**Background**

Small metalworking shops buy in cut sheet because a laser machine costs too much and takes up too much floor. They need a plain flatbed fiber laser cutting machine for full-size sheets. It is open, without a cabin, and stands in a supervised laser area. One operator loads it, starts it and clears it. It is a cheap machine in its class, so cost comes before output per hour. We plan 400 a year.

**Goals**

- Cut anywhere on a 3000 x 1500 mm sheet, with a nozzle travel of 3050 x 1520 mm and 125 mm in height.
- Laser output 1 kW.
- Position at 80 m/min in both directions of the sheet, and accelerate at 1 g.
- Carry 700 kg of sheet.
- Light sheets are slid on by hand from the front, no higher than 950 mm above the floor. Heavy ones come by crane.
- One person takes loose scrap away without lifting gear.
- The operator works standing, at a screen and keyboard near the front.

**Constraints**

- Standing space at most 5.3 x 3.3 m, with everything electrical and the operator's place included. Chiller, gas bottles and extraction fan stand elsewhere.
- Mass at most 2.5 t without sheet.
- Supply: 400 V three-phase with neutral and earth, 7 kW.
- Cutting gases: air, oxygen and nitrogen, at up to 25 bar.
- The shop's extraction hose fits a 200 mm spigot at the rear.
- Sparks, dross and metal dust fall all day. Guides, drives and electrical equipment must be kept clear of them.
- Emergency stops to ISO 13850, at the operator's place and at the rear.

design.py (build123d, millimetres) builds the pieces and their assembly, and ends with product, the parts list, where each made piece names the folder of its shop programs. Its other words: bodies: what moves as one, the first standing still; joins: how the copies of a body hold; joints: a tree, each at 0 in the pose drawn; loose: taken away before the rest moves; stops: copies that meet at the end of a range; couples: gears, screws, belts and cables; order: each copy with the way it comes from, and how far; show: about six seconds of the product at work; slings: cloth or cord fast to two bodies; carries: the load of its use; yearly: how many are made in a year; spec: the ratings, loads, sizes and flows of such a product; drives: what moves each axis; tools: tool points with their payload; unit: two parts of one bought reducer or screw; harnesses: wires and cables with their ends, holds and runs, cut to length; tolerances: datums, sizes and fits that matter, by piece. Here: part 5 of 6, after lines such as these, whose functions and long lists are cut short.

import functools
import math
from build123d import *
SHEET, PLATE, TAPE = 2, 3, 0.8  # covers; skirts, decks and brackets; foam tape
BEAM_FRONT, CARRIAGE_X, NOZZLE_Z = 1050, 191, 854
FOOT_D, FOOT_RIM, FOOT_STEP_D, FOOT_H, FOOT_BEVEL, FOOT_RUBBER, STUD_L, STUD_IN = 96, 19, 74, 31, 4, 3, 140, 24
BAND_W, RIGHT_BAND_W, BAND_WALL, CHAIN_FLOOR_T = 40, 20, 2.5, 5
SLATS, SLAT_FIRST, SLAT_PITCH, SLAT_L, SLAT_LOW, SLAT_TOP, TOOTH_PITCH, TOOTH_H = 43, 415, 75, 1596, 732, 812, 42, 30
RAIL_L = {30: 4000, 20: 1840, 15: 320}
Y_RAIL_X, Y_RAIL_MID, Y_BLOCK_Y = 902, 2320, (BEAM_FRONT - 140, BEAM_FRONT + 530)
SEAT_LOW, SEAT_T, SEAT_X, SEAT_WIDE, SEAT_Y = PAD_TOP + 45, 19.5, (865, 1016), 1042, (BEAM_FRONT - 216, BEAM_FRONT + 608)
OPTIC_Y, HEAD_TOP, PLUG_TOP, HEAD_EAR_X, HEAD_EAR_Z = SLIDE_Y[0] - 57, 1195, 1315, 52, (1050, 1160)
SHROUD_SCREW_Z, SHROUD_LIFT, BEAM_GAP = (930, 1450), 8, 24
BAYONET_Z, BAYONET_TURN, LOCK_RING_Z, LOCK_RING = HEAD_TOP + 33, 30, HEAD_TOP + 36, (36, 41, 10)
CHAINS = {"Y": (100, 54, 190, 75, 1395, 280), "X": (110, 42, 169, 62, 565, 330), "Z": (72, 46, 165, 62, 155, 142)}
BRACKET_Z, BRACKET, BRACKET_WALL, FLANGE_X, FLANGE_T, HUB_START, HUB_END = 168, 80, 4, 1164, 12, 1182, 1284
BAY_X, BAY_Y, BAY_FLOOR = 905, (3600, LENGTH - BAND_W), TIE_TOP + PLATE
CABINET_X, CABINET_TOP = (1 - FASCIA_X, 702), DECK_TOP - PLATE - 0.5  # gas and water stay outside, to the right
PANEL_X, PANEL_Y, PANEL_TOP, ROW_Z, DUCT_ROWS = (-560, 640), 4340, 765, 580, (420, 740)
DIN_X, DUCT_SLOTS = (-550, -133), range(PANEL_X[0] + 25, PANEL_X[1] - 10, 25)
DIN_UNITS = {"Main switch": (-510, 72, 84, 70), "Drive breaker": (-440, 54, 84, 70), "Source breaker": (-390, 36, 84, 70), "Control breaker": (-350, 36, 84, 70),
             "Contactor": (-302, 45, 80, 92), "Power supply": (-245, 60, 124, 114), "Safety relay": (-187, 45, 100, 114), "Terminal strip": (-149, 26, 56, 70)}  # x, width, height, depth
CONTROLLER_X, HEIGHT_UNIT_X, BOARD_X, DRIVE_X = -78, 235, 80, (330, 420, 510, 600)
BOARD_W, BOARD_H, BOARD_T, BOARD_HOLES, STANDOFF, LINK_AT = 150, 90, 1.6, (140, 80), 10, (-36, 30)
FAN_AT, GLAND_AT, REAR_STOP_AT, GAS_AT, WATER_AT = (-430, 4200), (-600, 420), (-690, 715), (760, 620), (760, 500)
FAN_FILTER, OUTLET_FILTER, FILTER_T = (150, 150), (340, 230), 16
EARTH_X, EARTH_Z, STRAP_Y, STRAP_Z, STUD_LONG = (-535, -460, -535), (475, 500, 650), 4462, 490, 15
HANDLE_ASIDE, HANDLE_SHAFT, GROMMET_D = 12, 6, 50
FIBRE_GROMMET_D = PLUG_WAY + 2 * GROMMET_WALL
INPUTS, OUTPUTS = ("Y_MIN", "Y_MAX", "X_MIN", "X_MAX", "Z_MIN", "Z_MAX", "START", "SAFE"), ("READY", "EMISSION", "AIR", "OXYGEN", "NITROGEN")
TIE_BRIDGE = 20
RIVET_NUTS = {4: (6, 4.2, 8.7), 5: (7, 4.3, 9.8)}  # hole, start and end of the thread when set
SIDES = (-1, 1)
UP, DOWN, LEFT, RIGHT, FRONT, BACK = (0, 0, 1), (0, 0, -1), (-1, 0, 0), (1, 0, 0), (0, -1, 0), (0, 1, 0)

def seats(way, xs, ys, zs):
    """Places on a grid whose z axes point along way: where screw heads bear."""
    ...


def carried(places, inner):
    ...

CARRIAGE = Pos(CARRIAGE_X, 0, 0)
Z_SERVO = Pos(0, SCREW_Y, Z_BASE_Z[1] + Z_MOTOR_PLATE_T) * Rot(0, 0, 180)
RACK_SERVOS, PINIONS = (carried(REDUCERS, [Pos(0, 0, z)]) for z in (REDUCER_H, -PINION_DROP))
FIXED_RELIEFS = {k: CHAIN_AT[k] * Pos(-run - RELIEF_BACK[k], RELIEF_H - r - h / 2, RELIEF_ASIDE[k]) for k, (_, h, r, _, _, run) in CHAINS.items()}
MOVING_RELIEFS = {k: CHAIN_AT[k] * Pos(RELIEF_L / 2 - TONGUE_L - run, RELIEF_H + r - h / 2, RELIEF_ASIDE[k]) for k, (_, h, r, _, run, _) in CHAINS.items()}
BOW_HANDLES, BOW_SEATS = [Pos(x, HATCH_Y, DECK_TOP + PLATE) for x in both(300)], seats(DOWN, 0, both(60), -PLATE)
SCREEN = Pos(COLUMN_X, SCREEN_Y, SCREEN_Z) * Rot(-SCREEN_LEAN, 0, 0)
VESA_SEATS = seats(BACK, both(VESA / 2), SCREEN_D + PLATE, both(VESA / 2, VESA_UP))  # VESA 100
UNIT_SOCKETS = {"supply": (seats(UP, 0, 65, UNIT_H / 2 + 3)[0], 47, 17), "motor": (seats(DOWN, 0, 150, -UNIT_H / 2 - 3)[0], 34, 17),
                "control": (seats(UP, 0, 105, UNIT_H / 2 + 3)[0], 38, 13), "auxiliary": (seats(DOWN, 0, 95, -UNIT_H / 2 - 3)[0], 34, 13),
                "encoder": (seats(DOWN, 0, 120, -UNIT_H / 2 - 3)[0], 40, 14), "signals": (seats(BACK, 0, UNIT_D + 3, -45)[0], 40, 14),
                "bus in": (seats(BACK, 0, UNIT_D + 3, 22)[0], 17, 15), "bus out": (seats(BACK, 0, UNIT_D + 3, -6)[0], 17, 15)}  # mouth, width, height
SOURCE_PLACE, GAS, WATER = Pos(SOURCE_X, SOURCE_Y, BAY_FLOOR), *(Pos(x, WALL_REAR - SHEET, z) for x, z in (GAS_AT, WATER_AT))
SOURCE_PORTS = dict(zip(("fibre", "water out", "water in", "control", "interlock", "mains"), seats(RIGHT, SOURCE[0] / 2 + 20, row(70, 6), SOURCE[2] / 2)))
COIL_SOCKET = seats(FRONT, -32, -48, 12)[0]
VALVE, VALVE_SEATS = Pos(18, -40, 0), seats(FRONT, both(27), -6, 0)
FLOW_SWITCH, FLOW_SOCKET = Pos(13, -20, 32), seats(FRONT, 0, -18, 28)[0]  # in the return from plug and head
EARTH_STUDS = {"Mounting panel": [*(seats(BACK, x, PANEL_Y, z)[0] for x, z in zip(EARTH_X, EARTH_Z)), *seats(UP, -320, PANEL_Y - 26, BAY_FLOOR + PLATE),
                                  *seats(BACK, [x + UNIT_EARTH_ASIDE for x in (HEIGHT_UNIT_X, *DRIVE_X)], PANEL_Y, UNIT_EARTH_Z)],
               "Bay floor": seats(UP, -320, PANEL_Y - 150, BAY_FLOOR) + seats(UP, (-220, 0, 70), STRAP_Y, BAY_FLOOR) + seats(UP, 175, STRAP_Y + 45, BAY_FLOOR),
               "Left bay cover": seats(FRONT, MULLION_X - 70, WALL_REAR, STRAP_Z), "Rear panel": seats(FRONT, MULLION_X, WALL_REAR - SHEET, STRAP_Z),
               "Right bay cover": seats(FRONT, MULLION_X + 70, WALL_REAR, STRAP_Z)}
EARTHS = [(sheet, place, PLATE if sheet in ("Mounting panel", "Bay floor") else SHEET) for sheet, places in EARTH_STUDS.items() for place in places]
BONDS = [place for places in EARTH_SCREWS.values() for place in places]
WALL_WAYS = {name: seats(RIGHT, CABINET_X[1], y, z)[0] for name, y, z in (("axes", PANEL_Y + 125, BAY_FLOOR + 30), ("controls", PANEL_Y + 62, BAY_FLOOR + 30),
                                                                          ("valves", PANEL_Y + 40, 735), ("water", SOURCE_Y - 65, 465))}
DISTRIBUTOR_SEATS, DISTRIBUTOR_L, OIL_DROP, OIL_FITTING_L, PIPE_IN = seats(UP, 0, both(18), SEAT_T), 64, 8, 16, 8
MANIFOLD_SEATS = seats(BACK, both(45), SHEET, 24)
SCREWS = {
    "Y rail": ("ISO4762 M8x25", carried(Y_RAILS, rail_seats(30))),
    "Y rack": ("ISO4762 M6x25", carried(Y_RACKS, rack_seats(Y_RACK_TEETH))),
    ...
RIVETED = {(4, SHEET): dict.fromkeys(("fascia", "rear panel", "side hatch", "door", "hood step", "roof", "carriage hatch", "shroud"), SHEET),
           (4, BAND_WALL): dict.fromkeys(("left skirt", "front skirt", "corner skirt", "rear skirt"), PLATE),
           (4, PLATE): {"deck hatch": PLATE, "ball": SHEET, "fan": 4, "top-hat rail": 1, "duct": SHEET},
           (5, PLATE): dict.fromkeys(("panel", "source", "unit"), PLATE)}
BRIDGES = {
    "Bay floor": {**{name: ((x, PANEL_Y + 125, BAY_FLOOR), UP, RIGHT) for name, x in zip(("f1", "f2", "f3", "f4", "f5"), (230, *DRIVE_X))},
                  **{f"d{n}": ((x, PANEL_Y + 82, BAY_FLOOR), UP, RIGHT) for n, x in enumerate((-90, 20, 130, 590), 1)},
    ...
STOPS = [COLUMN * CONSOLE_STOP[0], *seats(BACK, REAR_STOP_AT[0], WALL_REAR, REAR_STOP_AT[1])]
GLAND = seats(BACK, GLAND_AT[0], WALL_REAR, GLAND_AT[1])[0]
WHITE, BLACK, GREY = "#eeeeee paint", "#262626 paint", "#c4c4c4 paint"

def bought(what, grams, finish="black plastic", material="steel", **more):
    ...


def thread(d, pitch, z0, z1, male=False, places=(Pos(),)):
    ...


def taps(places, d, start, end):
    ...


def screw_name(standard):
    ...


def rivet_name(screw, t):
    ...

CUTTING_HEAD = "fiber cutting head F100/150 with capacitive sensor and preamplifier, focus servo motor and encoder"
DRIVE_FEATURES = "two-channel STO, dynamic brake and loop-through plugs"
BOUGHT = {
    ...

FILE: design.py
    "Z limit switch": bought("flat inductive proximity switch, 5 mm, PNP, 24 V, with chain cable", 9, "#e08020 plastic", "PBT"),
    "Cable clip": bought("P-clip 7 x 10", 0.5, material="PA6"),
    "Cutting head": bought(CUTTING_HEAD, 3300, "#55585c paint", "aluminium", threads=thread(20, 1, NOZZLE_Z + 48, NOZZLE_Z + 60) + thread(36, 1, HEAD_TOP + 45, HEAD_TOP + 25, True)),
    "Focus lens": bought(CUTTING_HEAD, 75, "aluminium", "aluminium"),
    # Holder and lock ring are drawn as one piece that screws into the head
    "Ceramic ring": bought("ceramic nozzle holder with lock ring, M11", 95, "#8c1414 paint", "ceramic", threads=thread(20, 1, 48, 58, True) + thread(11, 0.75, 14, 22)),
    "Nozzle": bought("copper cutting nozzle D28, M11, bore 1.5", 35, "#8a3a22 paint", "copper", threads=thread(11, 0.75, 14, 19, True)),
    "Fibre plug": bought("water-cooled QBH plug of the source's fibre, with bayonet", 220, "stainless steel"),
    "Fibre lock nut": bought("knurled lock nut M36 x 1 of the QBH socket", 24, "stainless steel", "stainless steel 304", threads=thread(36, 1, 0, LOCK_RING[2])),
    "Shroud window": bought("laser safety window for 1080 nm, 3 thick, cut to size", 104, "#5a5a5a plastic", "acrylic"),
    **{name: bought("double-sided acrylic foam tape, 0.8 thick", grams, "black rubber", "foam") for name, grams in (("Cap tape", 5), ("Window tape", 5))},
    "Laser source": bought("fiber laser source, 1 kW output, 230 V 3800 W, water cooled, with key switch and stop button", 45000, "#d0d4dc paint"),
    "Servo drive": bought(f"EtherCAT servo drive 400 V 1 kW, 3.5 A, peak 10.5 A, with {DRIVE_FEATURES}", 1600, "#3a3d42 plastic", "aluminium"),
    "Z servo drive": bought(f"EtherCAT servo drive 400 V 500 W, 1.9 A, peak 5.5 A, with brake output, {DRIVE_FEATURES}", 1100, "#3a3d42 plastic", "aluminium"),
    "Motion controller": bought("laser cutting motion controller 24 V 20 W", 1800, BLACK, "aluminium"),
    "Height controller": bought("capacitive height and focus controller 24 V 24 W", 900, BLACK, "aluminium"),
    "Main switch": bought("main switch, 4 poles, 400 V 40 A, with extension shaft", 395, "white plastic", "PA6 V0"),
    "Main switch handle": bought("door-coupling rotary handle 22 mm for a 6 square shaft, padlockable", 45, "#d01818 plastic", "PA6", threads=thread(22, 1, 0, -12, True)),
    "Drive breaker": bought("circuit breaker C10, 3 poles, 400 V", 320, "white plastic", "PA6 V0"),
    "Source breaker": bought("circuit breaker C20, 2 poles, 230 V", 215, "white plastic", "PA6 V0"),
    "Control breaker": bought("circuit breaker C6, 2 poles, 230 V", 215, "white plastic", "PA6 V0"),
    "Contactor": bought("contactor, 3 poles, 400 V 18 A, coil 24 V with diode, mirror contact", 400, "grey plastic", "PA6 V0"),
    "Power supply": bought("DIN rail power supply 230 V to 24 V 7.5 A, 180 W, with mains filter and fuse", 820, "aluminium", "aluminium"),
    "Safety relay": bought("two-channel safety relay 24 V, 8 NO contacts with a bridging comb, and monitored manual reset", 420, "#f0c000 plastic", "PA6 V0"),
    "Terminal strip": bought("six feed-through rail terminals, 1.5 mm2, with end plate", 48, "grey plastic", "PA6 V0"),
    "Top-hat rail": bought("top-hat rail EN 60715, 35 x 7.5", 130, "zinc steel"),
    "Wiring duct": bought("slotted wiring duct 40 x 60 with lid", 450, "grey plastic", "PVC"),
    "Standoff": bought("hexagon standoff M3 x 10, male and female", 2, "brass", "brass", threads=thread(3, 0.5, 0, -6) + thread(3, 0.5, -STANDOFF, -STANDOFF - 6, True)),
    "Earth stud": bought("self-clinching stud M5 x 15 with a knurled flush head", 2.3, "zinc steel", threads=thread(5, 0.8, SHEET, STUD_LONG, True)),
    "Earth nut": bought("serrated flange lock nut M5, DIN 6923", 1.9, "zinc steel", threads=thread(5, 0.8, 0, 5)),
    "Earth screw": bought("serrated flange screw M5 x 10, DIN 6921", 3.8, "zinc steel", threads=thread(5, 0.8, 0, -10, True)),
    **{rivet_name(d, t): bought(f"blind rivet nut M{d}, knurled, reduced head, for 0.5 to 3 sheet", {4: 1.1, 5: 1.6}[d], "zinc steel", set=True,
                                threads=taps([Pos()], d, *RIVET_NUTS[d][1:])) for d, t in RIVETED},
    "Large washer": bought("large washer 6.4 x 18 x 1.6, ISO 7093", 2.8, "zinc steel"),
    **{f"{name} grommet": bought(f"open grommet for a {GROMMET_D} hole, groove {t}", 9, "black rubber", "rubber") for name, t in (("Floor", CHAIN_FLOOR_T), ("Bracket", BRACKET_WALL), ("Wall", SHEET))},
    "Fibre grommet": bought(f"open grommet for a {FIBRE_GROMMET_D} hole, groove {SHEET}", 11, "black rubber", "rubber"),
    **{f"{name} edge trim": bought(f"self-adhesive rubber edge trim for 2 sheet, cut to length, {name.lower()}", grams, "black rubber", "rubber") for name, grams in (("Tower", 22), ("Hood", 6))},
    **{f"{name} filter": bought(f"air filter mat G3 in a self-adhesive frame, {w} x {h}", grams, material="foam") for name, (w, h), grams in (("Fan", FAN_FILTER, 70), ("Outlet", OUTLET_FILTER, 160))},
    "Foot sole": bought("self-adhesive anti-slip pad 94 x 3, 80 Shore A", 26, "black rubber", "rubber NBR"),
    "Bow handle": bought("bow handle 10 x 120, tapped M5", 105, "chrome", threads=taps(BOW_SEATS, 5, PLATE, PLATE + 12)),
    "Bay fan": bought("fan 120 x 38, 24 V 5 W", 200, material="PBT"),
    "Gas manifold": bought("valve manifold for air, oxygen and nitrogen, 30 bar, with non-return valves and three coils 24 V 5 W with diodes", 1200, "aluminium", "aluminium",
                           threads=taps(MANIFOLD_SEATS, 5, SHEET, 15) + taps(carried([VALVE], VALVE_SEATS), 5, 6, 19)),
    "Proportional valve": bought("proportional pressure valve for cutting gas, 0.1 to 25 bar by 0 to 10 V, with pressure sensor, 24 V 4 W", 450, "aluminium", "aluminium"),
    "Flow switch": bought("water flow switch M12 x 1, PNP, 24 V", 90, "stainless steel", "stainless steel 304", threads=thread(12, 1, 0, -10, True)),
    "Water manifold": bought("bulkhead block for the chiller's two circuits, with push-in fittings", 750, "aluminium", "aluminium",
                             threads=taps(MANIFOLD_SEATS, 5, SHEET, 15) + thread(12, 1, 0, -14, places=[FLOW_SWITCH])),
    "Oil pump": bought("hand lubrication pump with a 0.5 l tank", 1300, "aluminium", "aluminium"),
    "Oil distributor": bought("oil distributor with two metering valves and compression fittings", 70, "aluminium", "aluminium", threads=taps(DISTRIBUTOR_SEATS, 5, SEAT_T, SEAT_T + 2 * OIL_DROP)),
    "Oil fitting": bought("compression fitting M6 x 0.75 for a 4 pipe, with its sleeve", 6, "brass", "brass", threads=thread(6, 0.75, 0, -6, True)),
    **{f"{where} oil pipe": bought(f"copper pipe 4 x 0.5, cut to length, {where.lower()}", grams, "copper", "copper") for where, grams in (("Front", 15), ("Rear", 9))},
    "Panel computer": bought("panel computer with a 19 inch screen, 24 V 45 W, VESA 100", 3600, "#1c1c1c plastic", "aluminium", threads=taps(VESA_SEATS, 4, PLATE + SHEET, 13)),
    "Keyboard": bought("wireless compact keyboard", 380, material="ABS"),
    "Mouse": bought("wireless mouse", 90, material="ABS"),
    "Reset button": bought("push button 22 mm, 1 NO, 24 V", 35, "dark grey plastic", "PA6", threads=thread(22, 1, 0, -40, True)),
    "Start button": bought("mushroom push button 22 mm, 1 NO, 24 V", 40, "#3c8c3c plastic", "PA6", threads=thread(22, 1, 0, -40, True)),
    "Emergency stop": bought("emergency stop button 22 mm, latching, 2 NC", 55, "#d01818 plastic", "PA6", threads=thread(22, 1, 0, -40, True)),
    "Button nut": bought("panel nut M22 x 1", 3, material="PA6", threads=thread(22, 1, 0, 6)),
    "Pilot lamp": bought("LED pilot lamp M10, 24 V 0.3 W", 8, "dark grey plastic", "brass", threads=thread(10, 0.75, 0, -25, True)),
    "Cable gland": bought("cable gland M25 x 1.5", 22, material="PA6", threads=thread(25, 1.5, 0, -12, True)),
    "Gland nut": bought("gland lock nut M25 x 1.5", 3, material="PA6", threads=thread(25, 1.5, 0, 6)),
    "Ball transfer": bought("ball transfer unit with a solid hardened cup, 25.4 ball, two-hole flange, 125 kg", 280, "zinc steel"),
    "Castor": bought("swivel castor 50 with brake and M10 stem, 40 kg", 210, BLACK, threads=thread(10, 1.5, 0, 20, True)),
    **{name: {"bought": standard} for name, standard in (("Levelling stud", f"ROD M20x{STUD_L}"), ("Castor nut", "ISO7040 M10"), ("Chain nut", "ISO4032 M5"), ("Levelling lock nut", "ISO4032 M20"),
                                                         ("Sole lock nut", "ISO4035 M20"), ("Thin nut", "ISO4035 M12x1"), ("Lamp nut", "ISO4035 M10x0.75"), ("Washer", "ISO7089 M8"), ("Dowel", "ISO2338 8x24"))},
    **{screw_name(standard): {"bought": standard} for standard, _ in SCREWS.values()},
}
for dark in ("Levelling stud", "Levelling lock nut", "Sole lock nut"):
    BOUGHT[dark]["finish"] = "blackened steel"


def copies(name, *numbers):
    return [f"{name}-{k}" for k in numbers]


def one(names):
    """Copies by name; a name without a number is the only copy of its piece."""
    return [n if n[-1].isdigit() else f"{n}-1" for n in names.split(", ")] if isinstance(names, str) else names


def screw_copies(*sets):
    """The copies in these sets of screws, each with its place."""
    count, found = {}, {}
    for name, (standard, places) in SCREWS.items():
        for place in places:
            count[standard] = count.get(standard, 0) + 1
            if name in sets:
                found[f"{screw_name(standard)}-{count[standard]}"] = place
    return found


def share(name, k, parts):
    """The k-th of so many equal parts of a set of screws."""
    found = list(screw_copies(name).items())
    return dict(found[k * len(found) // parts:(k + 1) * len(found) // parts])


def rivet_copies(name):
    """The rivet nuts of a set of screws, each with its screw's place."""
    kind = next(kind for kind, sets in RIVETED.items() if name in sets)
    listed = [(member, place) for member in RIVETED[kind] for place in SCREWS[member][1]]
    return [(f"{rivet_name(*kind)}-{k}", place) for k, (member, place) in enumerate(listed, 1) if member == name]


def riveted(*sets, side=0, middle=0):
    return {copy: place for name in sets for copy, place in rivet_copies(name) if (place.position.X - middle) * side >= 0}


def put(names, way=UP, travel=300):
    return {"put": one(names), "from": way, "travel": travel}


def lead_in(names, *moves):
    return {"put": one(names), "path": moves}


def group(name, steps, way=UP, travel=400):
    return [{"group": name, "steps": steps}, {"put": [f"@{name}"], "from": way, "travel": travel}]


def tighten(*sets):
    """One step for each length of these screws and each way from which they are driven."""
    steps = {}
    for found in sets:
        for copy, place in (screw_copies(found) if isinstance(found, str) else found).items():
            way = tuple(round(v, 4) + 0 for v in Plane(place).z_dir)
            steps.setdefault((way, int(copy.split("x")[-1].split("-")[0]) + 4), []).append(copy)
    return [put(names, way, travel) for (way, travel), names in steps.items()]


def set_nuts(*sheets):
    """One step for each way from which the rivet nuts of these sheets are set."""
    steps = {}
    for sheet in sheets:
        for copy, place in NUTS_IN[sheet].items():
            steps.setdefault(tuple(round(v, 4) + 0 for v in Plane(place).z_dir), []).append(copy)
    return [put(names, way, 12) for way, names in steps.items()]


def earthing(name, sheet):
    return [f"{name}-{k}" for k, (host, _, _) in enumerate(EARTHS, 1) if host == sheet]


def earth_studs(sheet):
    """They are pressed in from behind."""
    return [put(copy, tuple(-Plane(place).z_dir), 20) for copy, place in zip(earthing("Earth stud", sheet), EARTH_STUDS[sheet])]


def earth_nuts(*sheets):
    return [put(copy, tuple(Plane(place).z_dir), 20) for sheet in sheets for copy, place in zip(earthing("Earth nut", sheet), EARTH_STUDS[sheet])]


def earth_screws(*numbers):
    return [put(f"Earth screw-{n}", tuple(Plane(BONDS[n - 1]).z_dir), 14) for n in numbers]


def joined(how, first, others):
    return [[a, b, how] for a in one(first) for b in one(others)]


RACK_DRIVES = {"left Y": ("Y", 1), "right Y": ("Y", 2), "X": ("X", 1)}
DRIVE_PLATES = one("Reducer cradle-1, Reducer cradle-2, Reducer plate")


def drive_unit(k):
    name, (axis, n) = list(RACK_DRIVES.items())[k]
    steps = [put([f"{axis} reducer {part}-{n}" for part in ("housing", "input", "output")]), put(DRIVE_PLATES[k], DOWN, 100), *tighten(share("reducer", k, 3)),
             put(f"Pinion-{k + 1}", DOWN, 50), put(f"Shaft end washer-{k + 1}", DOWN, 20), *tighten(share("pinion", k, 3)),
             put([f"{axis} servo {part}-{n}" for part in ("stator", "rotor")], UP, 60), *tighten(share("Y servo", k, 2) if axis == "Y" else "X servo")]
    return [*group(f"{name} drive", steps), put(copies("Washer", *range(4 * k + 1, 4 * k + 5)), UP, 20), *tighten(share("reducer plate", k, 3))]


def y_blocks(n):
    """The two blocks of a Y rail go on over its front end, with the oil pipes between them."""
    def runner(k, inward, y):
        return [group(f"Y block {k}", [put(f"Y rail block-{k}"), put(f"Oil fitting-{k}", inward, 12)])[0], lead_in([f"@Y block {k}"], (0, Y_RAIL_MID - RAIL_L[30] / 2 - 80 - y, 0), (0, 0, 300))]

    return [*runner(2 * n, FRONT, Y_BLOCK_Y[1]), *(put(f"{name}-{n}", FRONT, 12) for name in ("Rear oil pipe", "Oil distributor", "Front oil pipe")), *runner(2 * n - 1, BACK, Y_BLOCK_Y[0])]


def drive_fixed(k):
    axis, n = list(RACK_DRIVES.values())[k]
    return [f"{axis} reducer housing-{n}", f"{axis} servo stator-{n}", DRIVE_PLATES[k], *copies("Washer", *range(4 * k + 1, 4 * k + 5)),
            *share("reducer", k, 3), *share("reducer plate", k, 3)]


HANDS = (("Left", 1, LEFT, RIGHT), ("Right", 2, RIGHT, LEFT))  # name, number of its copies, outward, inward
WALLS = {"Front left wall": ("Left corner cap-1", (1, 2, 3), RIGHT), "Rear left wall": ("Rear corner cap-1", (4, 5, 6), RIGHT),
         "Front right wall": ("Right corner cap-1", (7, 8, 9), LEFT), "Rear right wall": ("Rear corner cap-2", (10, 11, 12), LEFT)}
CROSS_MEMBERS = one("Front cross member, Middle cross member, Rear cross member")
RAIL_UNITS = [f"{name}-1" for name in DIN_UNITS]
BLOCK_WASHERS, BALL_GUSSETS, WALL_GROMMETS = copies("Washer", *range(13, 29)), copies("Ball gusset", *range(1, 8)), copies("Wall grommet", 1, 2, 3, 4) + one("Fibre grommet")
NUTS_IN = {
    "Left band tube": riveted("left skirt"), "Front band tube": riveted("front skirt", "corner skirt"), "Rear band tube": riveted("rear skirt"),
    "Bay floor": riveted("fan", "panel", "source"), "Mounting panel": riveted("top-hat rail", "duct", "unit"),
    "Rear panel": riveted("door"), "Front deck": riveted("ball"), "Rear deck": riveted("deck hatch"),
    **{f"{where} {hand} wall": riveted(name, side=s) for where, name in (("Front", "fascia"), ("Rear", "rear panel")) for hand, s in zip(("left", "right"), SIDES)},
    **{f"{hand} housing side": riveted("roof", "carriage hatch", side=s, middle=CARRIAGE_X) for hand, s in zip(("Left", "Right"), SIDES)},
    **{f"{sheet}-{k + 1}": dict(rivet_copies(name)[k * n:(k + 1) * n])
       for sheet, name, count, n in (("Hatch strip", "side hatch", 2, 2), ("Hood angle", "hood step", 2, 1), ("Shroud tab", "shroud", 4, 1)) for k in range(count)},
}

BODIES = {
    "bed": one("Left side beam, Right side beam"),
    "gantry": [*one("Gantry beam, Left seat plate, Right seat plate, X rack, X chain tray, Pinion guard, Y chain bracket, Left seat hood, Right seat hood, "
                    "Left motor hood, Right motor hood, Left tower, Right tower, Y energy chain, X chain anchor, Tie comb-2, Tower edge trim, Hood edge trim"),
               *copies("Y striker", 1, 2, 3, 4), *copies("Earth screw", 3, 4), *BLOCK_WASHERS,
               *(c for name in ("Seat post", "Seat gusset", "Beam saddle", "X rail", "X stop block", "Limit switch", "Thin nut", "Seat hood cheek", "Motor hood cheek", "Spark screen",
                                "Tower inner cheek", "Tower outer cheek", "Cap tape", "Tower cap", "Hood angle", "Oil distributor", "Front oil pipe", "Rear oil pipe", "Chain nut")
                 for c in copies(name, 1, 2)),
               *copies("Y rail block", 1, 2, 3, 4), *copies("Oil fitting", 1, 2, 3, 4), *copies("Dowel", 1, 2, 3, 4), *copies("Switch dog", 3, 4), *copies("Cover angle", *range(13, 21)), *drive_fixed(0), *drive_fixed(1),
               *copies("Pleated bellows Y front", 1, 2), *copies("Pleated bellows Y rear", 1, 2), *riveted("hood step"),
               *screw_copies("Y block", "Y striker", "beam", "X rail", "X rack", "X stop", "X dog", "X tray", "Y servo", "pinion guard", "Y chain bracket", "Y tongue", "X anchor", "tower", "hood",
                             "hood step", "distributor")],
    "carriage": [*one("Carriage top plate, Carriage apron, Z base, Z motor plate, Fixed bearing housing, Floating bearing housing, Z servo stator, Cable clip, Left housing side, Right housing side, "
                      "Carriage hatch, Housing roof, X chain bracket, Z chain bracket, Head shroud, Shroud roof, Window tape, Shroud window, X energy chain, Z chain anchor, Tie comb-3, "
                      "Pleated bellows X left, Pleated bellows X right, Earth screw-5"),
                 *(c for name in ("Z rail", "Buffer ring", "Z limit switch") for c in copies(name, 1, 2)), *(c for name in ("X stop block", "Limit switch", "Thin nut", "Chain nut") for c in copies(name, 3, 4)),
                 *copies("X rail block", 1, 2, 3, 4), *copies("Shroud tab", 1, 2, 3, 4), *copies("Dowel", 5, 6, 7, 8), *copies("Buffer", 5, 6), *drive_fixed(2),
                 *riveted("roof", "carriage hatch", "shroud"),
                 *screw_copies("top block", "front block", "apron", "striker", "Z base", "Z rail", "fixed support", "floating support", "Z motor plate", "Z servo", "Z switch", "lead clip",
                               "left housing", "right housing", "roof", "carriage hatch", "shroud", "X servo", "X tongue", "Z anchor")],
    "slide": [*one("Z slide, Ball nut, Nut housing, Z flag, Z chain mast, Cutting head, Ceramic ring, Nozzle, Fibre plug, Fibre lock nut, Z energy chain"), *copies("Z rail block", 1, 2, 3, 4),
              *copies("Chain nut", 5, 6), *screw_copies("ball nut", "Z block", "nut housing", "flag", "mast", "head", "Z tongue")],
    "lens": ["Focus lens-1"],
    **{f"cart {n}": [f"Scrap cart-{n}", f"Cart grip-{n}", *copies("Castor strip", 2 * n - 1, 2 * n),
                     *(c for name in ("Castor", "Castor nut") for c in copies(name, *range(4 * n - 3, 4 * n + 1)))] for n in (1, 2)},
    "Z screw": [*one("Ball screw, Fixed bearing inner rings, Floating bearing inner ring, Bearing lock nut, Coupling, Z servo rotor"), *screw_copies("coupling")],
    **{f"{name} pinion": [f"Pinion-{k + 1}", f"Shaft end washer-{k + 1}", f"{axis} reducer output-{n}", *share("pinion", k, 3)] for k, (name, (axis, n)) in enumerate(RACK_DRIVES.items())},
    **{f"{name} rotor": [f"{axis} servo rotor-{n}", f"{axis} reducer input-{n}"] for name, (axis, n) in RACK_DRIVES.items()},
}

JOINS = [
    # MAG welds of bed, table, end seats and console arm. Bed and end seats are stress relieved before their seats are milled or ground.
    *joined("weld", CROSS_MEMBERS, "Left side beam, Right side beam"),
    *(j for hand, n, _, _ in HANDS for j in joined("weld", f"{hand} side beam", [*copies("Beam end cap", n, n + 2), *copies("Leg", *range(4 * n - 3, 4 * n + 1))])),
    *(j for hand, *_ in HANDS for j in joined("weld", f"{hand} side beam", f"{hand} rail pad, {hand} rear rail pad")),
    *([f"Leg-{k}", f"Sole plate-{k}", "weld"] for k in range(1, 9)),
    *(j for k, tie in enumerate(("Leg tie-1", "Leg tie-2", "Rear leg tie"), 2) for j in joined("weld", tie, copies("Leg", k, k + 4))),
    *joined("weld", "Cable trough", copies("Leg tie", 1, 2)), *joined("weld", "Bay floor", "Leg tie-2, Rear leg tie"), *joined("weld", "Bay wall", "Bay floor, Rear cross member"),
    *joined("weld", "Left band tube", copies("Leg", 1, 2, 3, 4) + one("Band corner-1, Rear band tube")), *joined("weld", "Rear band tube", copies("Leg", 4, 8)),
    *joined("weld", "Chain floor", copies("Leg", 5, 6, 7, 8) + copies("Wall rest", *range(1, 7)) + one("Right band tube")), *joined("weld", "Front band tube", copies("Band corner", 1, 2)),
    *joined("weld", "Right band tube", "Band corner-2"), *joined("weld", "Exhaust pipe", "Rear cross member"), *joined("weld", "Console bracket", "Leg-5, Bracket flange"),
    *(j for n in (1, 2) for j in (*joined("weld", f"Fume duct-{n}", CROSS_MEMBERS[n - 1:n + 1]), *joined("weld", f"Hopper front-{n}, Hopper rear-{n}", f"Hopper left-{n}, Hopper right-{n}"),
                                  [f"Hopper front-{n}", CROSS_MEMBERS[n - 1], "weld"], [f"Hopper rear-{n}", CROSS_MEMBERS[n], "weld"],
                                  *joined("weld", f"Cart guide-{n}", f"Hopper front-{n}, Hopper right-{n}, Hopper rear-{n}"),
                                  *joined("weld", f"Cross ridge-{n}", copies("Slat comb", n, n + 1)))),
    *joined("weld", "Table end tube-1", BALL_GUSSETS), *joined("weld", copies("Hub ear", 1, 2), "Hub end plate, Console arm"),
    *joined("weld", copies("Table end tube", 1, 2), copies("Table side tube", 1, 2) + copies("Slat comb", 1, 2, 3)),
    *(j for hand, n, _, _ in HANDS for j in joined("weld", f"Seat post-{n}", f"{hand} seat plate, Beam saddle-{n}")),
    *(j for hand, n, _, _ in HANDS for j in joined("weld", f"Seat gusset-{n}", f"{hand} seat plate, Seat post-{n}")),
    *joined("weld", "Console riser", "Arm flange, Console hub"), *joined("weld", "Console hub", "Hub back plate, Hub end plate"), *joined("weld", "Console arm", "Hub end plate"),
    *joined("weld", "Console arm, Console column", "Elbow wrap, Elbow cheek-1, Elbow cheek-2"), *joined("weld", "Keyboard tray", "Console column, Column collar, Console neck"),
    *joined("weld", "Screen bracket", "Console neck, Screen gusset-1, Screen gusset-2"), *joined("weld", copies("Tray rib", 1, 2), "Keyboard tray, Console neck"),
    # TIG stitch and spot welds of the covers
    *(j for wall, (cap, angles, _) in WALLS.items() for j in joined("weld", wall, [cap, *copies("Cover angle", *angles)])),
    *joined("weld", "Front right wall", copies("Hatch strip", 1, 2)), *joined("weld", "Rear deck", copies("Deck rib", 1, 2)),
    *(j for n in (1, 2) for j in joined("weld", f"Scrap cart-{n}", [f"Cart grip-{n}", *copies("Castor strip", 2 * n - 1, 2 * n)])),
    *(j for hand, n, _, _ in HANDS for j in (*joined("weld", f"{hand} tower", f"Tower inner cheek-{n}, Tower outer cheek-{n}"), *joined("weld", f"{hand} seat hood", f"Seat hood cheek-{n}"),
                                             *joined("weld", f"{hand} motor hood", f"Motor hood cheek-{n}"), *joined("weld", f"Tower inner cheek-{n}", f"Spark screen-{n}, Hood angle-{n}"),
                                             *joined("weld", f"Tower inner cheek-{n}", copies("Cover angle", *range(9 + 4 * n, 13 + 4 * n))))),
    *joined("weld", "Left housing side", "X chain bracket, Z chain bracket, Shroud tab-1, Shroud tab-2"), *joined("weld", "Right housing side", copies("Shroud tab", 3, 4)),
    *joined("weld", "Head shroud", "Shroud roof"),
    # Foam tape and self-adhesive rings
    *joined("glue", "Window tape", "Head shroud, Shroud window"), *(j for n in (1, 2) for j in joined("glue", f"Cap tape-{n}", f"Tower outer cheek-{n}, Tower cap-{n}")),
    ["Buffer ring-1", "Floating bearing housing-1", "glue"], ["Buffer ring-2", "Fixed bearing housing-1", "glue"], *([f"Foot sole-{k}", f"Foot pad-{k}", "glue"] for k in range(1, 9)),
    *joined("glue", "Tower edge trim", "Tower inner cheek-2"), *joined("glue", "Hood edge trim", "Left motor hood"),
    *joined("glue", "Fan filter", "Bay floor"), *joined("glue", "Outlet filter", "Right bay cover"),
    *(j for hand, n, _, _ in HANDS for j in (*joined("glue", f"Pleated bellows Y front-{n}", f"Beam end cap-{n}, {hand} seat hood"),
                                             *joined("glue", f"Pleated bellows Y rear-{n}", f"Beam end cap-{n + 2}, {hand} motor hood"),
                                             *joined("glue", f"Pleated bellows X {hand.lower()}", f"Tower inner cheek-{n}, {hand} housing side"))),
    *joined("clamp", "Coupling", "Ball screw, Z servo rotor"), *joined("press", "Floating bearing inner ring", "Ball screw"),
    *joined("press", copies("Dowel", 1, 2, 3, 4), "Gantry beam"), *joined("press", copies("Dowel", 5, 6, 7, 8), "Carriage apron"),
    *(j for sheet, nuts in NUTS_IN.items() for j in joined("stake", list(nuts), sheet)),
    *(j for sheet in EARTH_STUDS for j in joined("press", earthing("Earth stud", sheet), sheet)),
    # Each fitting's nut swages a sleeve onto its pipe; nut and sleeve are drawn as part of the fitting
    *(j for n in (1, 2) for k, where in enumerate(("Front", "Rear"), 2 * n - 1) for j in joined("crimp", f"{where} oil pipe-{n}", f"Oil distributor-{n}, Oil fitting-{k}")),
    *joined("snap", RAIL_UNITS, "Top-hat rail"), *joined("snap", "Floor grommet", "Chain floor"), *joined("snap", "Bracket grommet", "Console bracket"),
    *joined("snap", WALL_GROMMETS, "Bay wall"),
    *joined("rests", copies("Slat", *range(1, SLATS + 1)), copies("Slat comb", 1, 2, 3)), *joined("rests", "Keyboard, Mouse", "Keyboard tray"),
]

ORDER = [
    *group("bed frame", [
        put("Left side beam"), put(CROSS_MEMBERS, RIGHT), put("Right side beam", RIGHT), put(copies("Beam end cap", 1, 2), FRONT), put(copies("Beam end cap", 3, 4), BACK),
        put("Left rail pad, Right rail pad"), put("Left rear rail pad, Right rear rail pad"),
        put(copies("Leg", *range(1, 9)), DOWN), put(copies("Sole plate", *range(1, 9)), DOWN), put("Leg tie-1, Leg tie-2, Rear leg tie", DOWN),
        put("Cable trough", BACK, 3200), *group("bay floor", [put("Bay floor"), *earth_studs("Bay floor")], BACK, 1100), put("Bay wall", UP, 500),
        *(step for n in (1, 2) for step in group(f"hopper {n}", [put(f"Fume duct-{n}"), put(f"Hopper front-{n}", FRONT), put(f"Hopper left-{n}", LEFT), put(f"Hopper right-{n}", RIGHT),
                                                                 put(f"Hopper rear-{n}", BACK, 600), put(f"Cart guide-{n}", DOWN)], UP, 600)),
        put("Exhaust pipe", BACK), put("Left band tube", LEFT), put("Rear band tube", BACK), put("Console bracket", RIGHT), put("Bracket flange", RIGHT),
        put("Chain floor", RIGHT), put(copies("Wall rest", *range(1, 7)), UP, 50), put("Right band tube", RIGHT), put(copies("Band corner", 1, 2), FRONT), put("Front band tube", FRONT),
        *(put(copies(name, *range(1, 9)), DOWN, 100) for name in ("Levelling stud", "Sole lock nut", "Levelling lock nut", "Foot pad", "Foot sole"))]),
    *set_nuts("Left band tube", "Front band tube", "Rear band tube", "Bay floor"), put("Floor grommet, Bracket grommet", UP, 20), put(WALL_GROMMETS, RIGHT, 20),
    put(copies("Y rail", 1, 2)), *tighten("Y rail"), *y_blocks(1), *y_blocks(2),
    put(copies("Y rack", 1, 2)), *tighten("Y rack"),
    put(copies("Y stop block", 1, 2, 3, 4) + copies("Switch dog", 1, 2)), *tighten("Y stop", "Y dog"), put(copies("Buffer", 1, 3), BACK, 20), put(copies("Buffer", 2, 4), FRONT, 20),
    put("Laser source, Bay fan", UP, 500), *tighten("source", "fan"), put("Fan filter", DOWN, 30),
    *group("electrical panel", [
        put("Mounting panel"), *set_nuts("Mounting panel"), *earth_studs("Mounting panel"),
        put("Top-hat rail, Wiring duct-1, Wiring duct-2, Motion controller, Height controller, Z servo drive, Servo drive-1, Servo drive-2, Servo drive-3", BACK),
        *tighten("top-hat rail", "duct", "unit"), put(RAIL_UNITS, BACK),
        put(copies("Standoff", 1, 2, 3, 4), BACK, 20), put("Terminal board", BACK), *tighten("board")], UP, 500),
    *tighten("panel"),
    *group("table", [put("Table end tube-1"), put(copies("Slat comb", 1, 2, 3), BACK), put("Table end tube-2", BACK), put("Table side tube-1", LEFT), put("Table side tube-2", RIGHT),
                     put(copies("Cross ridge", 1, 2)), put(BALL_GUSSETS, FRONT)]),
    put(copies("Large washer", *range(1, 7)), UP, 130), *tighten("table"), *earth_screws(1, 2), put(copies("Slat", *range(1, SLATS + 1))),
    *(step for k, (wall, (cap, angles, inward)) in enumerate(WALLS.items()) if wall != "Front right wall"
      for step in (*group(wall.lower(), [put(wall), put(cap), put(copies("Cover angle", *angles), inward, 50), *set_nuts(wall)], UP, 500), *tighten(share("wall", k, 4)))),
    *group("gantry", [
        put("Gantry beam"), put(copies("Dowel", 1, 2, 3, 4), DOWN, 30),
        *(step for hand, n, _, inward in HANDS
          for step in group(f"end seat {n}", [put(f"{hand} seat plate"), put(f"Seat post-{n}"), put(f"Seat gusset-{n}", inward), put(f"Beam saddle-{n}")], DOWN)), *tighten("beam"),
        put(copies("Y striker", 1, 2, 3, 4), DOWN, 30), *tighten("Y striker"),
        put("X rail-1"), put("X rail-2", FRONT), *tighten("X rail"), put(copies("X rail block", 1, 3), LEFT, 1300), put(copies("X rail block", 2, 4), RIGHT, 900),
        put("X rack, X stop block-1, X stop block-2, Switch dog-3, Switch dog-4"), *tighten("X rack", "X stop", "X dog")]),
    put(BLOCK_WASHERS, UP, 20), *tighten("Y block", "distributor"),
    *group("carriage", [put("Carriage top plate"), put(copies("X stop block", 3, 4), DOWN), *tighten("striker"), put("Buffer-5", LEFT, 20), put("Buffer-6", RIGHT, 20),
                        put(copies("Dowel", 5, 6), DOWN, 30), put("Carriage apron", DOWN), *tighten("apron")]),
    *tighten("top block", "front block"), put(copies("Dowel", 7, 8), FRONT, 30), put("Z base", FRONT), *tighten("Z base"),
    put(copies("Z rail", 1, 2), FRONT), *tighten("Z rail"), put(copies("Z rail block", 1, 3), UP, 400), put(copies("Z rail block", 2, 4), UP, 300),
    *group("Z screw", [put("Ball screw, Ball nut"), put("Nut housing"), *tighten("ball nut"), put("Buffer ring-2"), put("Fixed bearing housing, Fixed bearing inner rings"), put("Bearing lock nut"),
                       put("Coupling"), put("Buffer ring-1", DOWN), put("Floating bearing housing, Floating bearing inner ring", DOWN)], FRONT),
    *tighten("fixed support", "floating support"), put("Z motor plate"), *tighten("Z motor plate"), put("Z servo stator, Z servo rotor"), *tighten("Z servo", "coupling"),
    put("Z limit switch-1, Z limit switch-2, Cable clip", LEFT, 60), *tighten("Z switch", "lead clip"),
    put("Z slide", FRONT), *tighten("Z block", "nut housing"), put("Z flag", LEFT, 60), put("Z chain mast", FRONT), *tighten("flag", "mast"),
    *group("head", [put("Cutting head, Focus lens"), put("Ceramic ring", DOWN, 30), put("Nozzle", DOWN, 30), put("Fibre lock nut", UP, 15)], FRONT), *tighten("head"),
    *drive_unit(0), *drive_unit(1), *drive_unit(2), put(copies("Limit switch", 1, 2, 3, 4), UP, 100), put(copies("Thin nut", 1, 2, 3, 4), UP, 70),
    put("Pinion guard", LEFT), put("Y chain bracket", RIGHT), *tighten("pinion guard", "Y chain bracket"),
    lead_in("Y energy chain, Y chain anchor", (0, 0, 30), (300, 0, 0)), put("Tie comb-1", UP, 30), *tighten("Y tongue", "Y anchor"), put(copies("Chain nut", 1, 2), DOWN, 10),
    put("Oil pump", RIGHT), *tighten("pump"), put("X chain tray", BACK), *tighten("X tray"),
    *group("left housing side", [put("Left housing side"), put("X chain bracket, Z chain bracket, Shroud tab-1, Shroud tab-2", RIGHT),
                                 *set_nuts("Left housing side", "Shroud tab-1", "Shroud tab-2")], LEFT), *tighten("left housing"),
    put("X energy chain, X chain anchor", LEFT, 100), put("Tie comb-2", UP, 30), *tighten("X tongue", "X anchor"), put(copies("Chain nut", 3, 4), DOWN, 10),
    put("Z energy chain, Z chain anchor"), put("Tie comb-3", FRONT, 20), *tighten("Z tongue", "Z anchor"), put(copies("Chain nut", 5, 6), BACK, 10),
    *(step for hand, n, out, inward in HANDS for step in group(f"tower {n}", [
        put(f"{hand} tower"), put(f"Tower inner cheek-{n}", inward), put(f"Tower outer cheek-{n}", out),
        put([f"Spark screen-{n}", f"Hood angle-{n}", *copies("Cover angle", *range(9 + 4 * n, 13 + 4 * n))], inward), *set_nuts(f"Hood angle-{n}"),
        *[put("Tower edge trim", inward, 20)] * (n == 2)], out)),
    *tighten("tower"), *earth_screws(3, 4, 5),
    *group("rear panel", [put("Rear panel"), *set_nuts("Rear panel"), *earth_studs("Rear panel"), put("Gas manifold, Water manifold", FRONT), *tighten("manifold"),
                          put("Proportional valve", FRONT, 50), *tighten("valve"), put("Flow switch", UP, 12),
                          put("Cable gland, Emergency stop-2", BACK), put("Gland nut, Button nut-4", FRONT, 50)], BACK),
    *tighten("rear panel"), lead_in("Earth nut-1", (0, 100, 0), (60, 0, 0), (0, 300, 0)), *earth_nuts("Mounting panel", "Bay floor", "Rear panel")[1:],
    # The fibre is led from the source, capped plug first, and laid into the open chains; only then is the plug locked into the head.
    lead_in("Fibre plug", (0, 0, 40), (0, -300, 0)) | {"turn": {"at": (CARRIAGE_X, OPTIC_Y, BAYONET_Z), "axis": UP, "angle": BAYONET_TURN}},
    put(copies("Side skirt", 1, 2), LEFT), put(copies("Side skirt", 3, 4), RIGHT), put("Front skirt", FRONT), put("Corner skirt", FRONT), put("Rear skirt", BACK),
    *tighten("left skirt", "right skirt", "front skirt", "corner skirt", "rear skirt"),
    *group("console", [
        put("Console hub"), put("Hub back plate", LEFT), put("Hub end plate", RIGHT), put("Console riser", DOWN), put("Arm flange", LEFT), put("Console arm", RIGHT), put("Elbow wrap", DOWN),
        put("Console column"), put("Elbow cheek-1", FRONT), put("Elbow cheek-2", BACK), put("Column collar"), put("Keyboard tray"), put("Console neck"), put("Screen bracket"),
        put(copies("Tray rib", 1, 2), FRONT), put(copies("Screen gusset", 1, 2), BACK), put("Hub ear-1", DOWN), put("Hub ear-2"),
        put("Emergency stop-1", FRONT), lead_in("Button nut-3", (0, 110, 0), (0, 0, -300)), put("Screen housing", FRONT), put("Panel computer", tuple(-Plane(SCREEN).y_dir)), *tighten("screen")], RIGHT),
    *tighten("console"),
    *group("front right wall", [put("Front right wall"), put("Right corner cap"), put(copies("Cover angle", 7, 8, 9) + copies("Hatch strip", 1, 2), LEFT, 50),
                                *set_nuts("Front right wall", "Hatch strip-1", "Hatch strip-2"),
                                put("Reset button, Start button, Pilot lamp-1, Pilot lamp-2", RIGHT), put("Button nut-1, Button nut-2, Lamp nut-1, Lamp nut-2", LEFT, 50)], RIGHT),
    *tighten(share("wall", 2, 4)), put("Side hatch", RIGHT), *tighten("side hatch"), put("Fascia", FRONT), *tighten("fascia"),
    *(step for hand, n, _, inward in HANDS for kind, way in (("seat", FRONT), ("motor", BACK))
      for step in group(f"{kind} hood {n}", [put(f"{hand} {kind} hood"), put(f"{kind.title()} hood cheek-{n}", inward),
                                             *[put("Hood edge trim", (-1, -1, 0), 20)] * ((hand, kind) == ("Left", "motor"))], way, 430)), *tighten("hood", "hood step"),
    *(put(f"{name}-{n}", out) for _, n, out, _ in HANDS for name in ("Cap tape", "Tower cap")),
    *group("right housing side", [put("Right housing side"), put(copies("Shroud tab", 3, 4), LEFT), *set_nuts("Right housing side", "Shroud tab-3", "Shroud tab-4")], RIGHT),
    *tighten("right housing"), put("Housing roof", BACK, 700), *tighten("roof"),
    put("Carriage hatch", RIGHT), *tighten("carriage hatch"), group("shroud", [put("Head shroud"), put("Shroud roof"), put("Window tape", BACK), put("Shroud window", BACK)])[0],
    lead_in(["@shroud"], (0, 0, SHROUD_LIFT), (0, -300, 0)), *tighten("shroud"),
    put(copies("Pleated bellows Y front", 1, 2) + copies("Pleated bellows Y rear", 1, 2) + one("Pleated bellows X left, Pleated bellows X right"), UP, 260),
    put("Front deck"), *group("rear deck", [put("Rear deck"), put(copies("Deck rib", 1, 2), DOWN)]), *tighten("front deck", "rear deck"), *set_nuts("Front deck", "Rear deck"),
    put(copies("Ball transfer", *range(1, 8))), *group("deck hatch", [put("Deck hatch"), put(copies("Bow handle", 1, 2)), *tighten("bow handle")]), *tighten("ball", "deck hatch"),
    *group("left bay cover", [put("Left bay cover"), *earth_studs("Left bay cover"), *earth_nuts("Left bay cover"),
                              put("Main switch handle", BACK, 30), put("Button nut-5", FRONT, 30)], BACK),
    *group("right bay cover", [put("Right bay cover"), *earth_studs("Right bay cover"), *earth_nuts("Right bay cover"), put("Outlet filter", FRONT, 30)], BACK),
    *tighten("door"), put("Keyboard, Mouse", UP, 40),
    *(step for n in (1, 2) for step in group(f"cart {n}", [put(f"Scrap cart-{n}"), put(f"Cart grip-{n}", LEFT), put(copies("Castor strip", 2 * n - 1, 2 * n)),
                                                           put(copies("Castor", *range(4 * n - 3, 4 * n + 1)), DOWN, 30),
                                                           put(copies("Castor nut", *range(4 * n - 3, 4 * n + 1)), UP, 30)], LEFT, 1200)),
]

# Wiring
# 400 V 3N, 23 A: supply cord and main switch, then three breakers.
#   C10: contactor, then four servo drives. Each motor has a screened power cable and an encoder cable, Z also a brake cable.
#   C20: laser source, 230 V 17 A.
#   C6: power supply, 24 V 7.5 A with its 0 V earthed, for controllers, drive logic, safety relay, terminal board, fan and panel computer.
# Both stop buttons lie in series in each channel of the safety relay. It drops both STO inputs of every drive, the contactor, the Z brake's supply,
# the gas valves and both interlock loops of the source; the drives then short their motors. It resets only through the contactor's mirror contact.
# The terminal board reads six limit switches, the start button and the relay, and switches three gas valves and two lamps.
# The motion controller sets the gas pressure, reads it back, and holds the beam off without gas or without water in plug and head.
# The height controller has a screened cable each for nozzle sensor, focus motor and focus encoder. EtherCAT joins it and the drives to the motion controller.
# The 24 V units' M8 and M12 plugs have plus on pin 1, 0 V on pin 3 and a switch's output on pin 4 (IEC 60947-5-2).
# Earth leads go to every drive, the height controller, bed, table, gantry, carriage, rear panel and both bay covers.
# The hand pump oils the four Y rail blocks. The X and Z blocks and the ball nut take a grease gun, the racks a brush.

CUT_LENGTHS = {  # free lengths, in the order of the runs
    "Lower duct": (50, 25, 50, 75, 102, 114, 114, 114, 116, 95, 100, 465, 1180),
    "Board link": (460,),
    "EtherCAT 1": (385,),
    "EtherCAT 2": (160,),
    "EtherCAT 3": (160,),
    "EtherCAT 4": (160,),
    "EtherCAT 5": (160,),
    "Axis cables": (285, 300, 315, 180, 195, 170, 155, 190, 190, 165, 190, 165, 190, 165, 155, 130, 100, 90, 90, 90, 85, 335, 1000, 700, 700, 540, 2834, 630, 335, 2118, 150,
                    355, 400, 275, 230, 360, 630, 630, 335, 335, 390, 360, 260, 255, 310, 365, 340, 380, 270, 265, 330, 350, 325, 300, 450, 200, 51, 250, 917, 170, 160, 155),
    "Supply cord": (147, 165, 181, 236),
    "Upper duct": (75, 50, 25, 50, 75, 25, 50, 75, 100, 50, 175, 100, 75, 100, 75, 114, 114, 114, 115, 116, 121, 95, 110, 110, 129, 85, 85, 86, 86, 86, 86, 117, 117, 117, 117,
                   130, 208, 109, 387, 370),
    "Beam line": (615, 655, 655, 985, 730, 700, 700, 740, 2834, 660, 320, 2118, 610, 917, 125, 205, 145, 200),
    "Head water link": (130,),
    "Source water in": (995,),
    "Source water out": (1030,),
    "Control cables": (250, 285, 260, 200, 180, 195, 260, 110, 110, 460, 300, 452, 550, 700, 700, 820, 600, 570, 515, 475, 500, 1700, 95, 215, 235, 385, 280, 265, 260, 265),
    "Panel strap": (110,),
    "Table strap": (120,),
    "Left bay cover strap": (390,),
    "Rear panel strap": (290,),
    "Right bay cover strap": (330,),
    "Unit strap 1": (125,),
    "Unit strap 2": (125,),
    "Unit strap 3": (125,),
    "Unit strap 4": (125,),
    "Unit strap 5": (125,),
}
PHASES = {"L1": "brown", "L2": "black", "L3": "grey"}
DUCT_Y, LOWER, UPPER, STRIP_PITCH = PANEL_Y + 32, *DUCT_ROWS, 4.2
PANEL_END = (PANEL_X[1] + CABINET_X[1]) / 2 + 8  # the way between panel and wall
UNITS = {"Motion controller-1": CONTROLLER_X, "Height controller-1": HEIGHT_UNIT_X, **dict(zip(["Z servo drive-1", *copies("Servo drive", 1, 2, 3)], DRIVE_X))}
MOTORS = {"Z": ("Z servo drive-1", "Z servo stator-1", CARRIAGE * Z_SERVO, 400, 1.9), "X": ("Servo drive-1", "X servo stator-1", RACK_SERVOS[2], 750, 2.8),
          "left Y": ("Servo drive-2", "Y servo stator-1", RACK_SERVOS[0], 850, 3.5), "right Y": ("Servo drive-3", "Y servo stator-2", RACK_SERVOS[1], 850, 3.5)}


def end(on, by, place, **more):
    return {"on": on, "by": by, "at": tuple(place.position), "out": tuple(Plane(place).z_dir), **more}


def socket(unit, name, by):
    return end(unit, by, Pos(UNITS[unit], PANEL_Y, ROW_Z) * UNIT_SOCKETS[name][0], row=RIGHT, keyed="length and label")


def terminals(name, way, pitch, depth=32, aside=0):
    x, _, high, _ = DIN_UNITS[name]
    return end(f"{name}-1", "ferrule", seats(way, x + aside, PANEL_Y + depth, ROW_Z + way[2] * high / 2)[0], row=RIGHT, pitch=pitch)


def earth(k, way, sheet="Mounting panel"):
    place = EARTH_STUDS[sheet][k]
    return {"on": earthing("Earth stud", sheet)[k], "by": "ring M5", "at": tuple(place.position), "out": way, "row": tuple(Plane(place).z_dir)}


def bond(n, way):
    return {"on": f"Earth screw-{n}", "by": "ring M5", "at": tuple(BONDS[n - 1].position), "out": way, "row": tuple(Plane(BONDS[n - 1]).z_dir)}


def through_wall(name, aside=0):
    return tuple(WALL_WAYS[name].position + Vector(0, aside, 0))


def board_plug(k):
    return {"board": "Terminal board-1", "ref": f"J{k}", "keyed": "coding keys"}


def behind(place, depth):
    return place * Pos(0, 0, -depth) * Rot(180, 0, 0)


def ties(names, lift):
    """Cable ties at these bridges; lift is the bundle's radius."""
    return {k: {"tie": f"{sheet}-1", "at": tuple(Vector(p) + Vector(normal) * lift), "along": along}
            for sheet, places in BRIDGES.items() for k, (p, normal, along) in places.items() if k in names.split()}


def chain_ties(letter, lane, lifts):
    """Cable ties on the combs at both ends of the three chains."""
    found = {}
    for n, (axis, number, lift) in enumerate(zip(CHAINS, (6, 9, 11), lifts), 1):
        for k, (copy, comb) in enumerate(((f"Tie comb-{n}", FIXED_RELIEFS[axis]), (f"{axis} energy chain-1", MOVING_RELIEFS[axis]))):
            found[f"{letter}{number + k}"] = {"tie": copy, "at": tuple((comb * Pos(0, lift, lane * (TIE_BRIDGE + 4) / 2)).position), "along": tuple(Plane(comb).x_dir)}
    return found


def breakout(place, along):
    return {"at": place, "along": along}


def in_carriage(x, y, z):
    return CARRIAGE_X + x, BEAM_FRONT + y, z


def in_duct(k, *via):
    return {"via": via, "in": f"Wiring duct-{k}", "dressed": True}

def slot(x):
    """The duct's slot nearest to x."""
    return min(DUCT_SLOTS, key=lambda middle: abs(middle - x))


def dressed(*via):
    return {"via": via, "dressed": True}


def tied(*via):
    return {"via": via, "cover": "ties"}


def wrapped(*via):
    return {"via": via, "cover": "spiral"}


def in_chain(*via):
    return {"via": via, "chain": True}


def cable(kind, a, b, cores=(), **more):
    """Cores: net, colour, amps, and the pins at both ends if they don't count up from 1."""
    listed = [[net, *map(str, pins or (k, k)), colour, amps] for k, (net, colour, amps, *pins) in enumerate(cores, 1)]
    return {"kind": kind, "from": a, "to": b, **({"cores": listed} if listed else {}), **more}


def signals(prefix, names):
    colours = ("white", "brown", "green", "yellow", "grey", "pink", "blue", "red", "black", "violet", "orange", "tan")
    return [(f"{prefix} {name}", colour, 0.12) for name, colour in zip(names.split(), colours)]


def pinned(cores, pins, first=1):
    """Cores that leave neighbouring terminals, from the first on, and end on these pins of a round plug."""
    return [(*core, k, pin) for k, (core, pin) in enumerate(zip(cores, pins), first)]


def looped(net, source, plugs, pole, size, amps):
    """From the source to the first plug, and from each plug's second clamp to the next."""
    starts = [source, *(f"{plug}.{2 * pole}" for plug in plugs)]
    return [[net, start, f"{plug}.{2 * pole - 1}", size, amps] for start, plug in zip(starts, plugs)]


def harness(name, after, ends, holds, runs, wires=(), cables=()):
    """Puts the cut lengths between the ends and holds of each run."""
    lengths, laid = iter(CUT_LENGTHS.get(name, ())), []
    for run in runs:
        run = run if isinstance(run, dict) else {"via": run}
        via = [v for stop in run["via"][:-1] for v in ((stop, next(lengths, 0)) if isinstance(stop, str) else (stop,))]
        laid.append({**run, "via": [*via, run["via"][-1]]})
    return {"name": name, "after": after, "ends": ends, "holds": holds, "runs": laid, "wires": list(wires), "cables": list(cables)}


def supply_cord():
    nets = {**PHASES, "N": "blue"}
    return harness("Supply cord", "@rear panel",
                   {"mains": {"by": "open", "at": tuple((GLAND * Pos(0, 0, 150)).position), "out": FRONT},
                    "jacket": {"by": "strip", "at": (GLAND_AT[0] + 40, PANEL_Y + 150, 455), "along": FRONT}, "switch": terminals("Main switch", DOWN, 18), "earth": earth(0, LEFT)},
                   {"gland": {"by": "Cable gland-1", "at": tuple((GLAND * Pos(0, 0, 8)).position), "along": FRONT}},
                   [("mains", "gland", "jacket"), dressed("jacket", (DIN_UNITS["Main switch"][0], DUCT_Y, 480), "switch"),
                    dressed("jacket", *((PANEL_X[0] - 55, PANEL_Y + y, EARTH_Z[0] - 35) for y in (100, 20)), "earth")],
                   [*([net, f"jacket.{k}", f"switch.{k}", f"4 mm2 {colour}", 23 if net in ("L1", "N") else 7] for k, (net, colour) in enumerate(nets.items(), 1)),
                    ["PE", "jacket.5", "earth.1", "4 mm2 green-yellow"]],
                   [cable("5x4 cable", "mains", "jacket", [*((net, colour, 23 if net in ("L1", "N") else 7) for net, colour in nets.items()), ("PE", "green-yellow", 0)])])


def upper_duct():
    """The plugs of drives and controllers have two bridged clamps a pole, so that each wire has its own."""
    drives, controllers = [motor[0] for motor in MOTORS.values()], list(UNITS)[:2]
    controls = [f"{unit} control" for unit in drives]
    drops = {"switch": terminals("Main switch", UP, 18), "drives": terminals("Drive breaker", UP, 18), "source": terminals("Source breaker", UP, 18),
             "control": terminals("Control breaker", UP, 18), "contactor": terminals("Contactor", UP, 9), "mirror": terminals("Contactor", UP, 9, 60),
             "supply": terminals("Power supply", UP, 6), "relay": terminals("Safety relay", UP, 7, 55, -12) | {"row": BACK},
             "loops": terminals("Safety relay", UP, 7, 55, 16) | {"row": BACK}, "strip": terminals("Terminal strip", UP, STRIP_PITCH),
             **{unit: socket(unit, "supply", "pluggable 5.08 4") for unit in controllers},
             **{unit: socket(unit, "supply", "pluggable 7.62 6") for unit in drives}, **{name: socket(unit, "control", "pluggable 3.81 9") for name, unit in zip(controls, drives)}}
    places = {name: slot(drop["at"][0]) for name, drop in drops.items()} | {"board": slot(BOARD_X - 12), "valves": slot(BOARD_X - 60)}
    nodes = {f"slot {x}": breakout((x, DUCT_Y, UPPER), RIGHT) for x in sorted(places.values())}
    first, *_, last = nodes
    others = {"earth": earth(2, UP), "board": board_plug(1), "valves": board_plug(6), "stop": end("Emergency stop-2", "pluggable 3.81 4", behind(STOPS[1], 40), row=RIGHT),
              "coils": end("Gas manifold-1", "M12 4", GAS * COIL_SOCKET)}
    runs = [in_duct(2, *nodes), *(dressed(name, (x, DUCT_Y, UPPER - 30), f"slot {x}") for name, x in places.items()),
            dressed("earth", (slot(EARTH_X[2]), DUCT_Y, UPPER - 28), (slot(EARTH_X[2]), DUCT_Y, UPPER), first), dressed(first, (REAR_STOP_AT[0], DUCT_Y, UPPER), "stop"),
            (last, through_wall("valves"), (GAS_AT[0] + 10, DUCT_Y + 45, UPPER - 55), "coils")]
    wires = [*([net, f"switch.{k}", f"drives.{k}", f"4 mm2 {colour}", 6] for k, (net, colour) in enumerate(PHASES.items(), 1)),
             ["L1", "switch.1", "source.1", "4 mm2 brown", 17], ["N", "switch.4", "source.2", "4 mm2 blue", 17],
             ["L2", "switch.2", "control.1", "4 mm2 black", 1], ["N", "switch.4", "control.2", "4 mm2 blue", 1], ["GND>PE", "supply.7", "earth.1", "1.5 mm2 green-yellow"],
             ["COIL", "relay.3", "contactor.4", "0.75 mm2 violet", 0.3], ["GND", "supply.8", "contactor.5", "0.75 mm2 white", 0.3],
             ["SAFE", "relay.4", "board.1", "0.75 mm2 violet", 0.7], ["BRAKE", "relay.7", f"{controls[0]}.9", "0.75 mm2 violet", 0.3]]
    for k, (net, colour) in enumerate(PHASES.items(), 1):
        wires += looped(f"{net} drives", f"contactor.{k}", drives, k, f"1.5 mm2 {colour}", 6)
    for k, net, colour in ((0, "+24V", "red"), (1, "GND", "white")):
        wires += looped(net, f"supply.{1 + k}", controllers + controls, 1 + k, f"0.75 mm2 {colour}", 3) + looped(f"STO {1 + k}", f"relay.{5 + k}", controls, 3 + k, "0.75 mm2 orange", 0.1)
        wires += [[net, f"supply.{3 + k}", f"relay.{1 + k}", f"0.75 mm2 {colour}", 0.2 if k else 1.7], [net if k else "+24V>+24V_IN", f"supply.{5 + k}", f"board.{3 - k}", f"0.75 mm2 {colour}", 1]]
    # Each loop leaves the relay, passes the rear stop or the mirror contact, and goes by the strip to the console's stop or the reset button and back.
    for k, (loop, contact, pin) in enumerate((("stop A", "stop", 1), ("stop B", "stop", 3), ("reset", "mirror", 1)), 1):
        stations = (f"loops.{2 * k - 1}", f"{contact}.{pin}", f"{contact}.{pin + 1}", f"strip.{2 * k - 1}", f"strip.{2 * k}", f"loops.{2 * k}")
        wires += [[f"{loop} {leg}", a, b, "0.75 mm2 yellow", 0.05] for leg, a, b in zip(("feed", "link", "return"), stations[::2], stations[1::2])]
    return harness("Upper duct", "Terminal board-1", drops | others, nodes, runs, wires,
                   [cable("4x0.5 cable", "valves", "coils", pinned([(net, colour, 0.7) for net, colour in zip((*OUTPUTS[2:], "VALVES"), ("white", "blue", "black", "brown"))], (2, 3, 4, 1)))])


def lower_duct():
    drops = {"drives": terminals("Drive breaker", DOWN, 18), "source": terminals("Source breaker", DOWN, 18), "control": terminals("Control breaker", DOWN, 18),
             "contactor": terminals("Contactor", DOWN, 9), "supply": terminals("Power supply", DOWN, 10)}
    nodes = {f"under {name}": breakout((slot(drop["at"][0]), DUCT_Y, LOWER), RIGHT) for name, drop in drops.items()}
    others = {"earth": earth(1, DOWN), "laser": end("Laser source-1", "M23 6", SOURCE_PLACE * SOURCE_PORTS["mains"]),
              "jacket": {"by": "strip", "at": (DIN_X[1], DUCT_Y, LOWER), "along": RIGHT}, "fan": end("Bay fan-1", "lead", seats(LEFT, FAN_AT[0] - 59.5, FAN_AT[1], BAY_FLOOR + 28)[0], row=BACK, pitch=3)}
    runs = [in_duct(1, *nodes, "jacket"), *(dressed(name, (slot(drop["at"][0]), DUCT_Y, LOWER + 35), f"under {name}") for name, drop in drops.items()),
            dressed("earth", (slot(EARTH_X[1]), DUCT_Y, LOWER + 30), (slot(EARTH_X[1]), DUCT_Y, LOWER), "under drives"),
            tied("fan", (PANEL_X[0] - 25, FAN_AT[1], BAY_FLOOR + 28), (PANEL_X[0] - 25, DUCT_Y, LOWER), "under drives"),
            ("jacket", (PANEL_X[1], DUCT_Y, LOWER), (PANEL_END, PANEL_Y - 30, LOWER), (PANEL_X[1] - 20, others["laser"]["at"][1] + 20, LOWER), "laser")]
    source = [("L source", "brown", 17), ("N source", "blue", 17), ("PE", "green-yellow", 0)]
    wires = [*([f"{net} fused", f"drives.{k}", f"contactor.{k}", f"1.5 mm2 {colour}", 6] for k, (net, colour) in enumerate(PHASES.items(), 1)),
             *([net, pin, f"jacket.{k}", f"4 mm2 {colour}", amps] for k, ((net, colour, amps), pin) in enumerate(zip(source, ("source.1", "source.2", "earth.1")), 1)),
             ["L control", "control.1", "supply.1", "1.5 mm2 brown", 1], ["N control", "control.2", "supply.2", "1.5 mm2 blue", 1], ["PE", "earth.1", "supply.3", "1.5 mm2 green-yellow"],
             ["+24V", "supply.4", "fan.1", "0.75 mm2 red", 0.2], ["GND", "supply.5", "fan.2", "0.75 mm2 white", 0.2]]
    return harness("Lower duct", "@electrical panel", drops | others, nodes, runs, wires, [cable("3x4 cable", "jacket", "laser", source)])


def patch_cables():
    found = [harness("Board link", "@electrical panel", {"board": board_plug(7) | {"by": "D-sub 15", "out": BACK}, "controller": socket("Motion controller-1", "signals", "D-sub 15")}, {},
                     [("board", (BOARD_X + 20, PANEL_Y + 215, ROW_Z), (CONTROLLER_X + 70, PANEL_Y + 262, ROW_Z - 40), "controller")],
                     cables=[cable("ready-made screened cable, 15 cores", "board", "controller", d=6, amps=0.1)])]
    for k, (a, b) in enumerate(zip(UNITS, list(UNITS)[1:]), 1):
        found.append(harness(f"EtherCAT {k}", "@electrical panel", {"out": socket(a, "bus out", "RJ45"), "in": socket(b, "bus in", "RJ45")}, {},
                             [("out", ((UNITS[a] + UNITS[b]) / 2, PANEL_Y + 245, ROW_Z + 10), "in")], cables=[cable("Cat6", "out", "in", d=5.5)]))
    return found
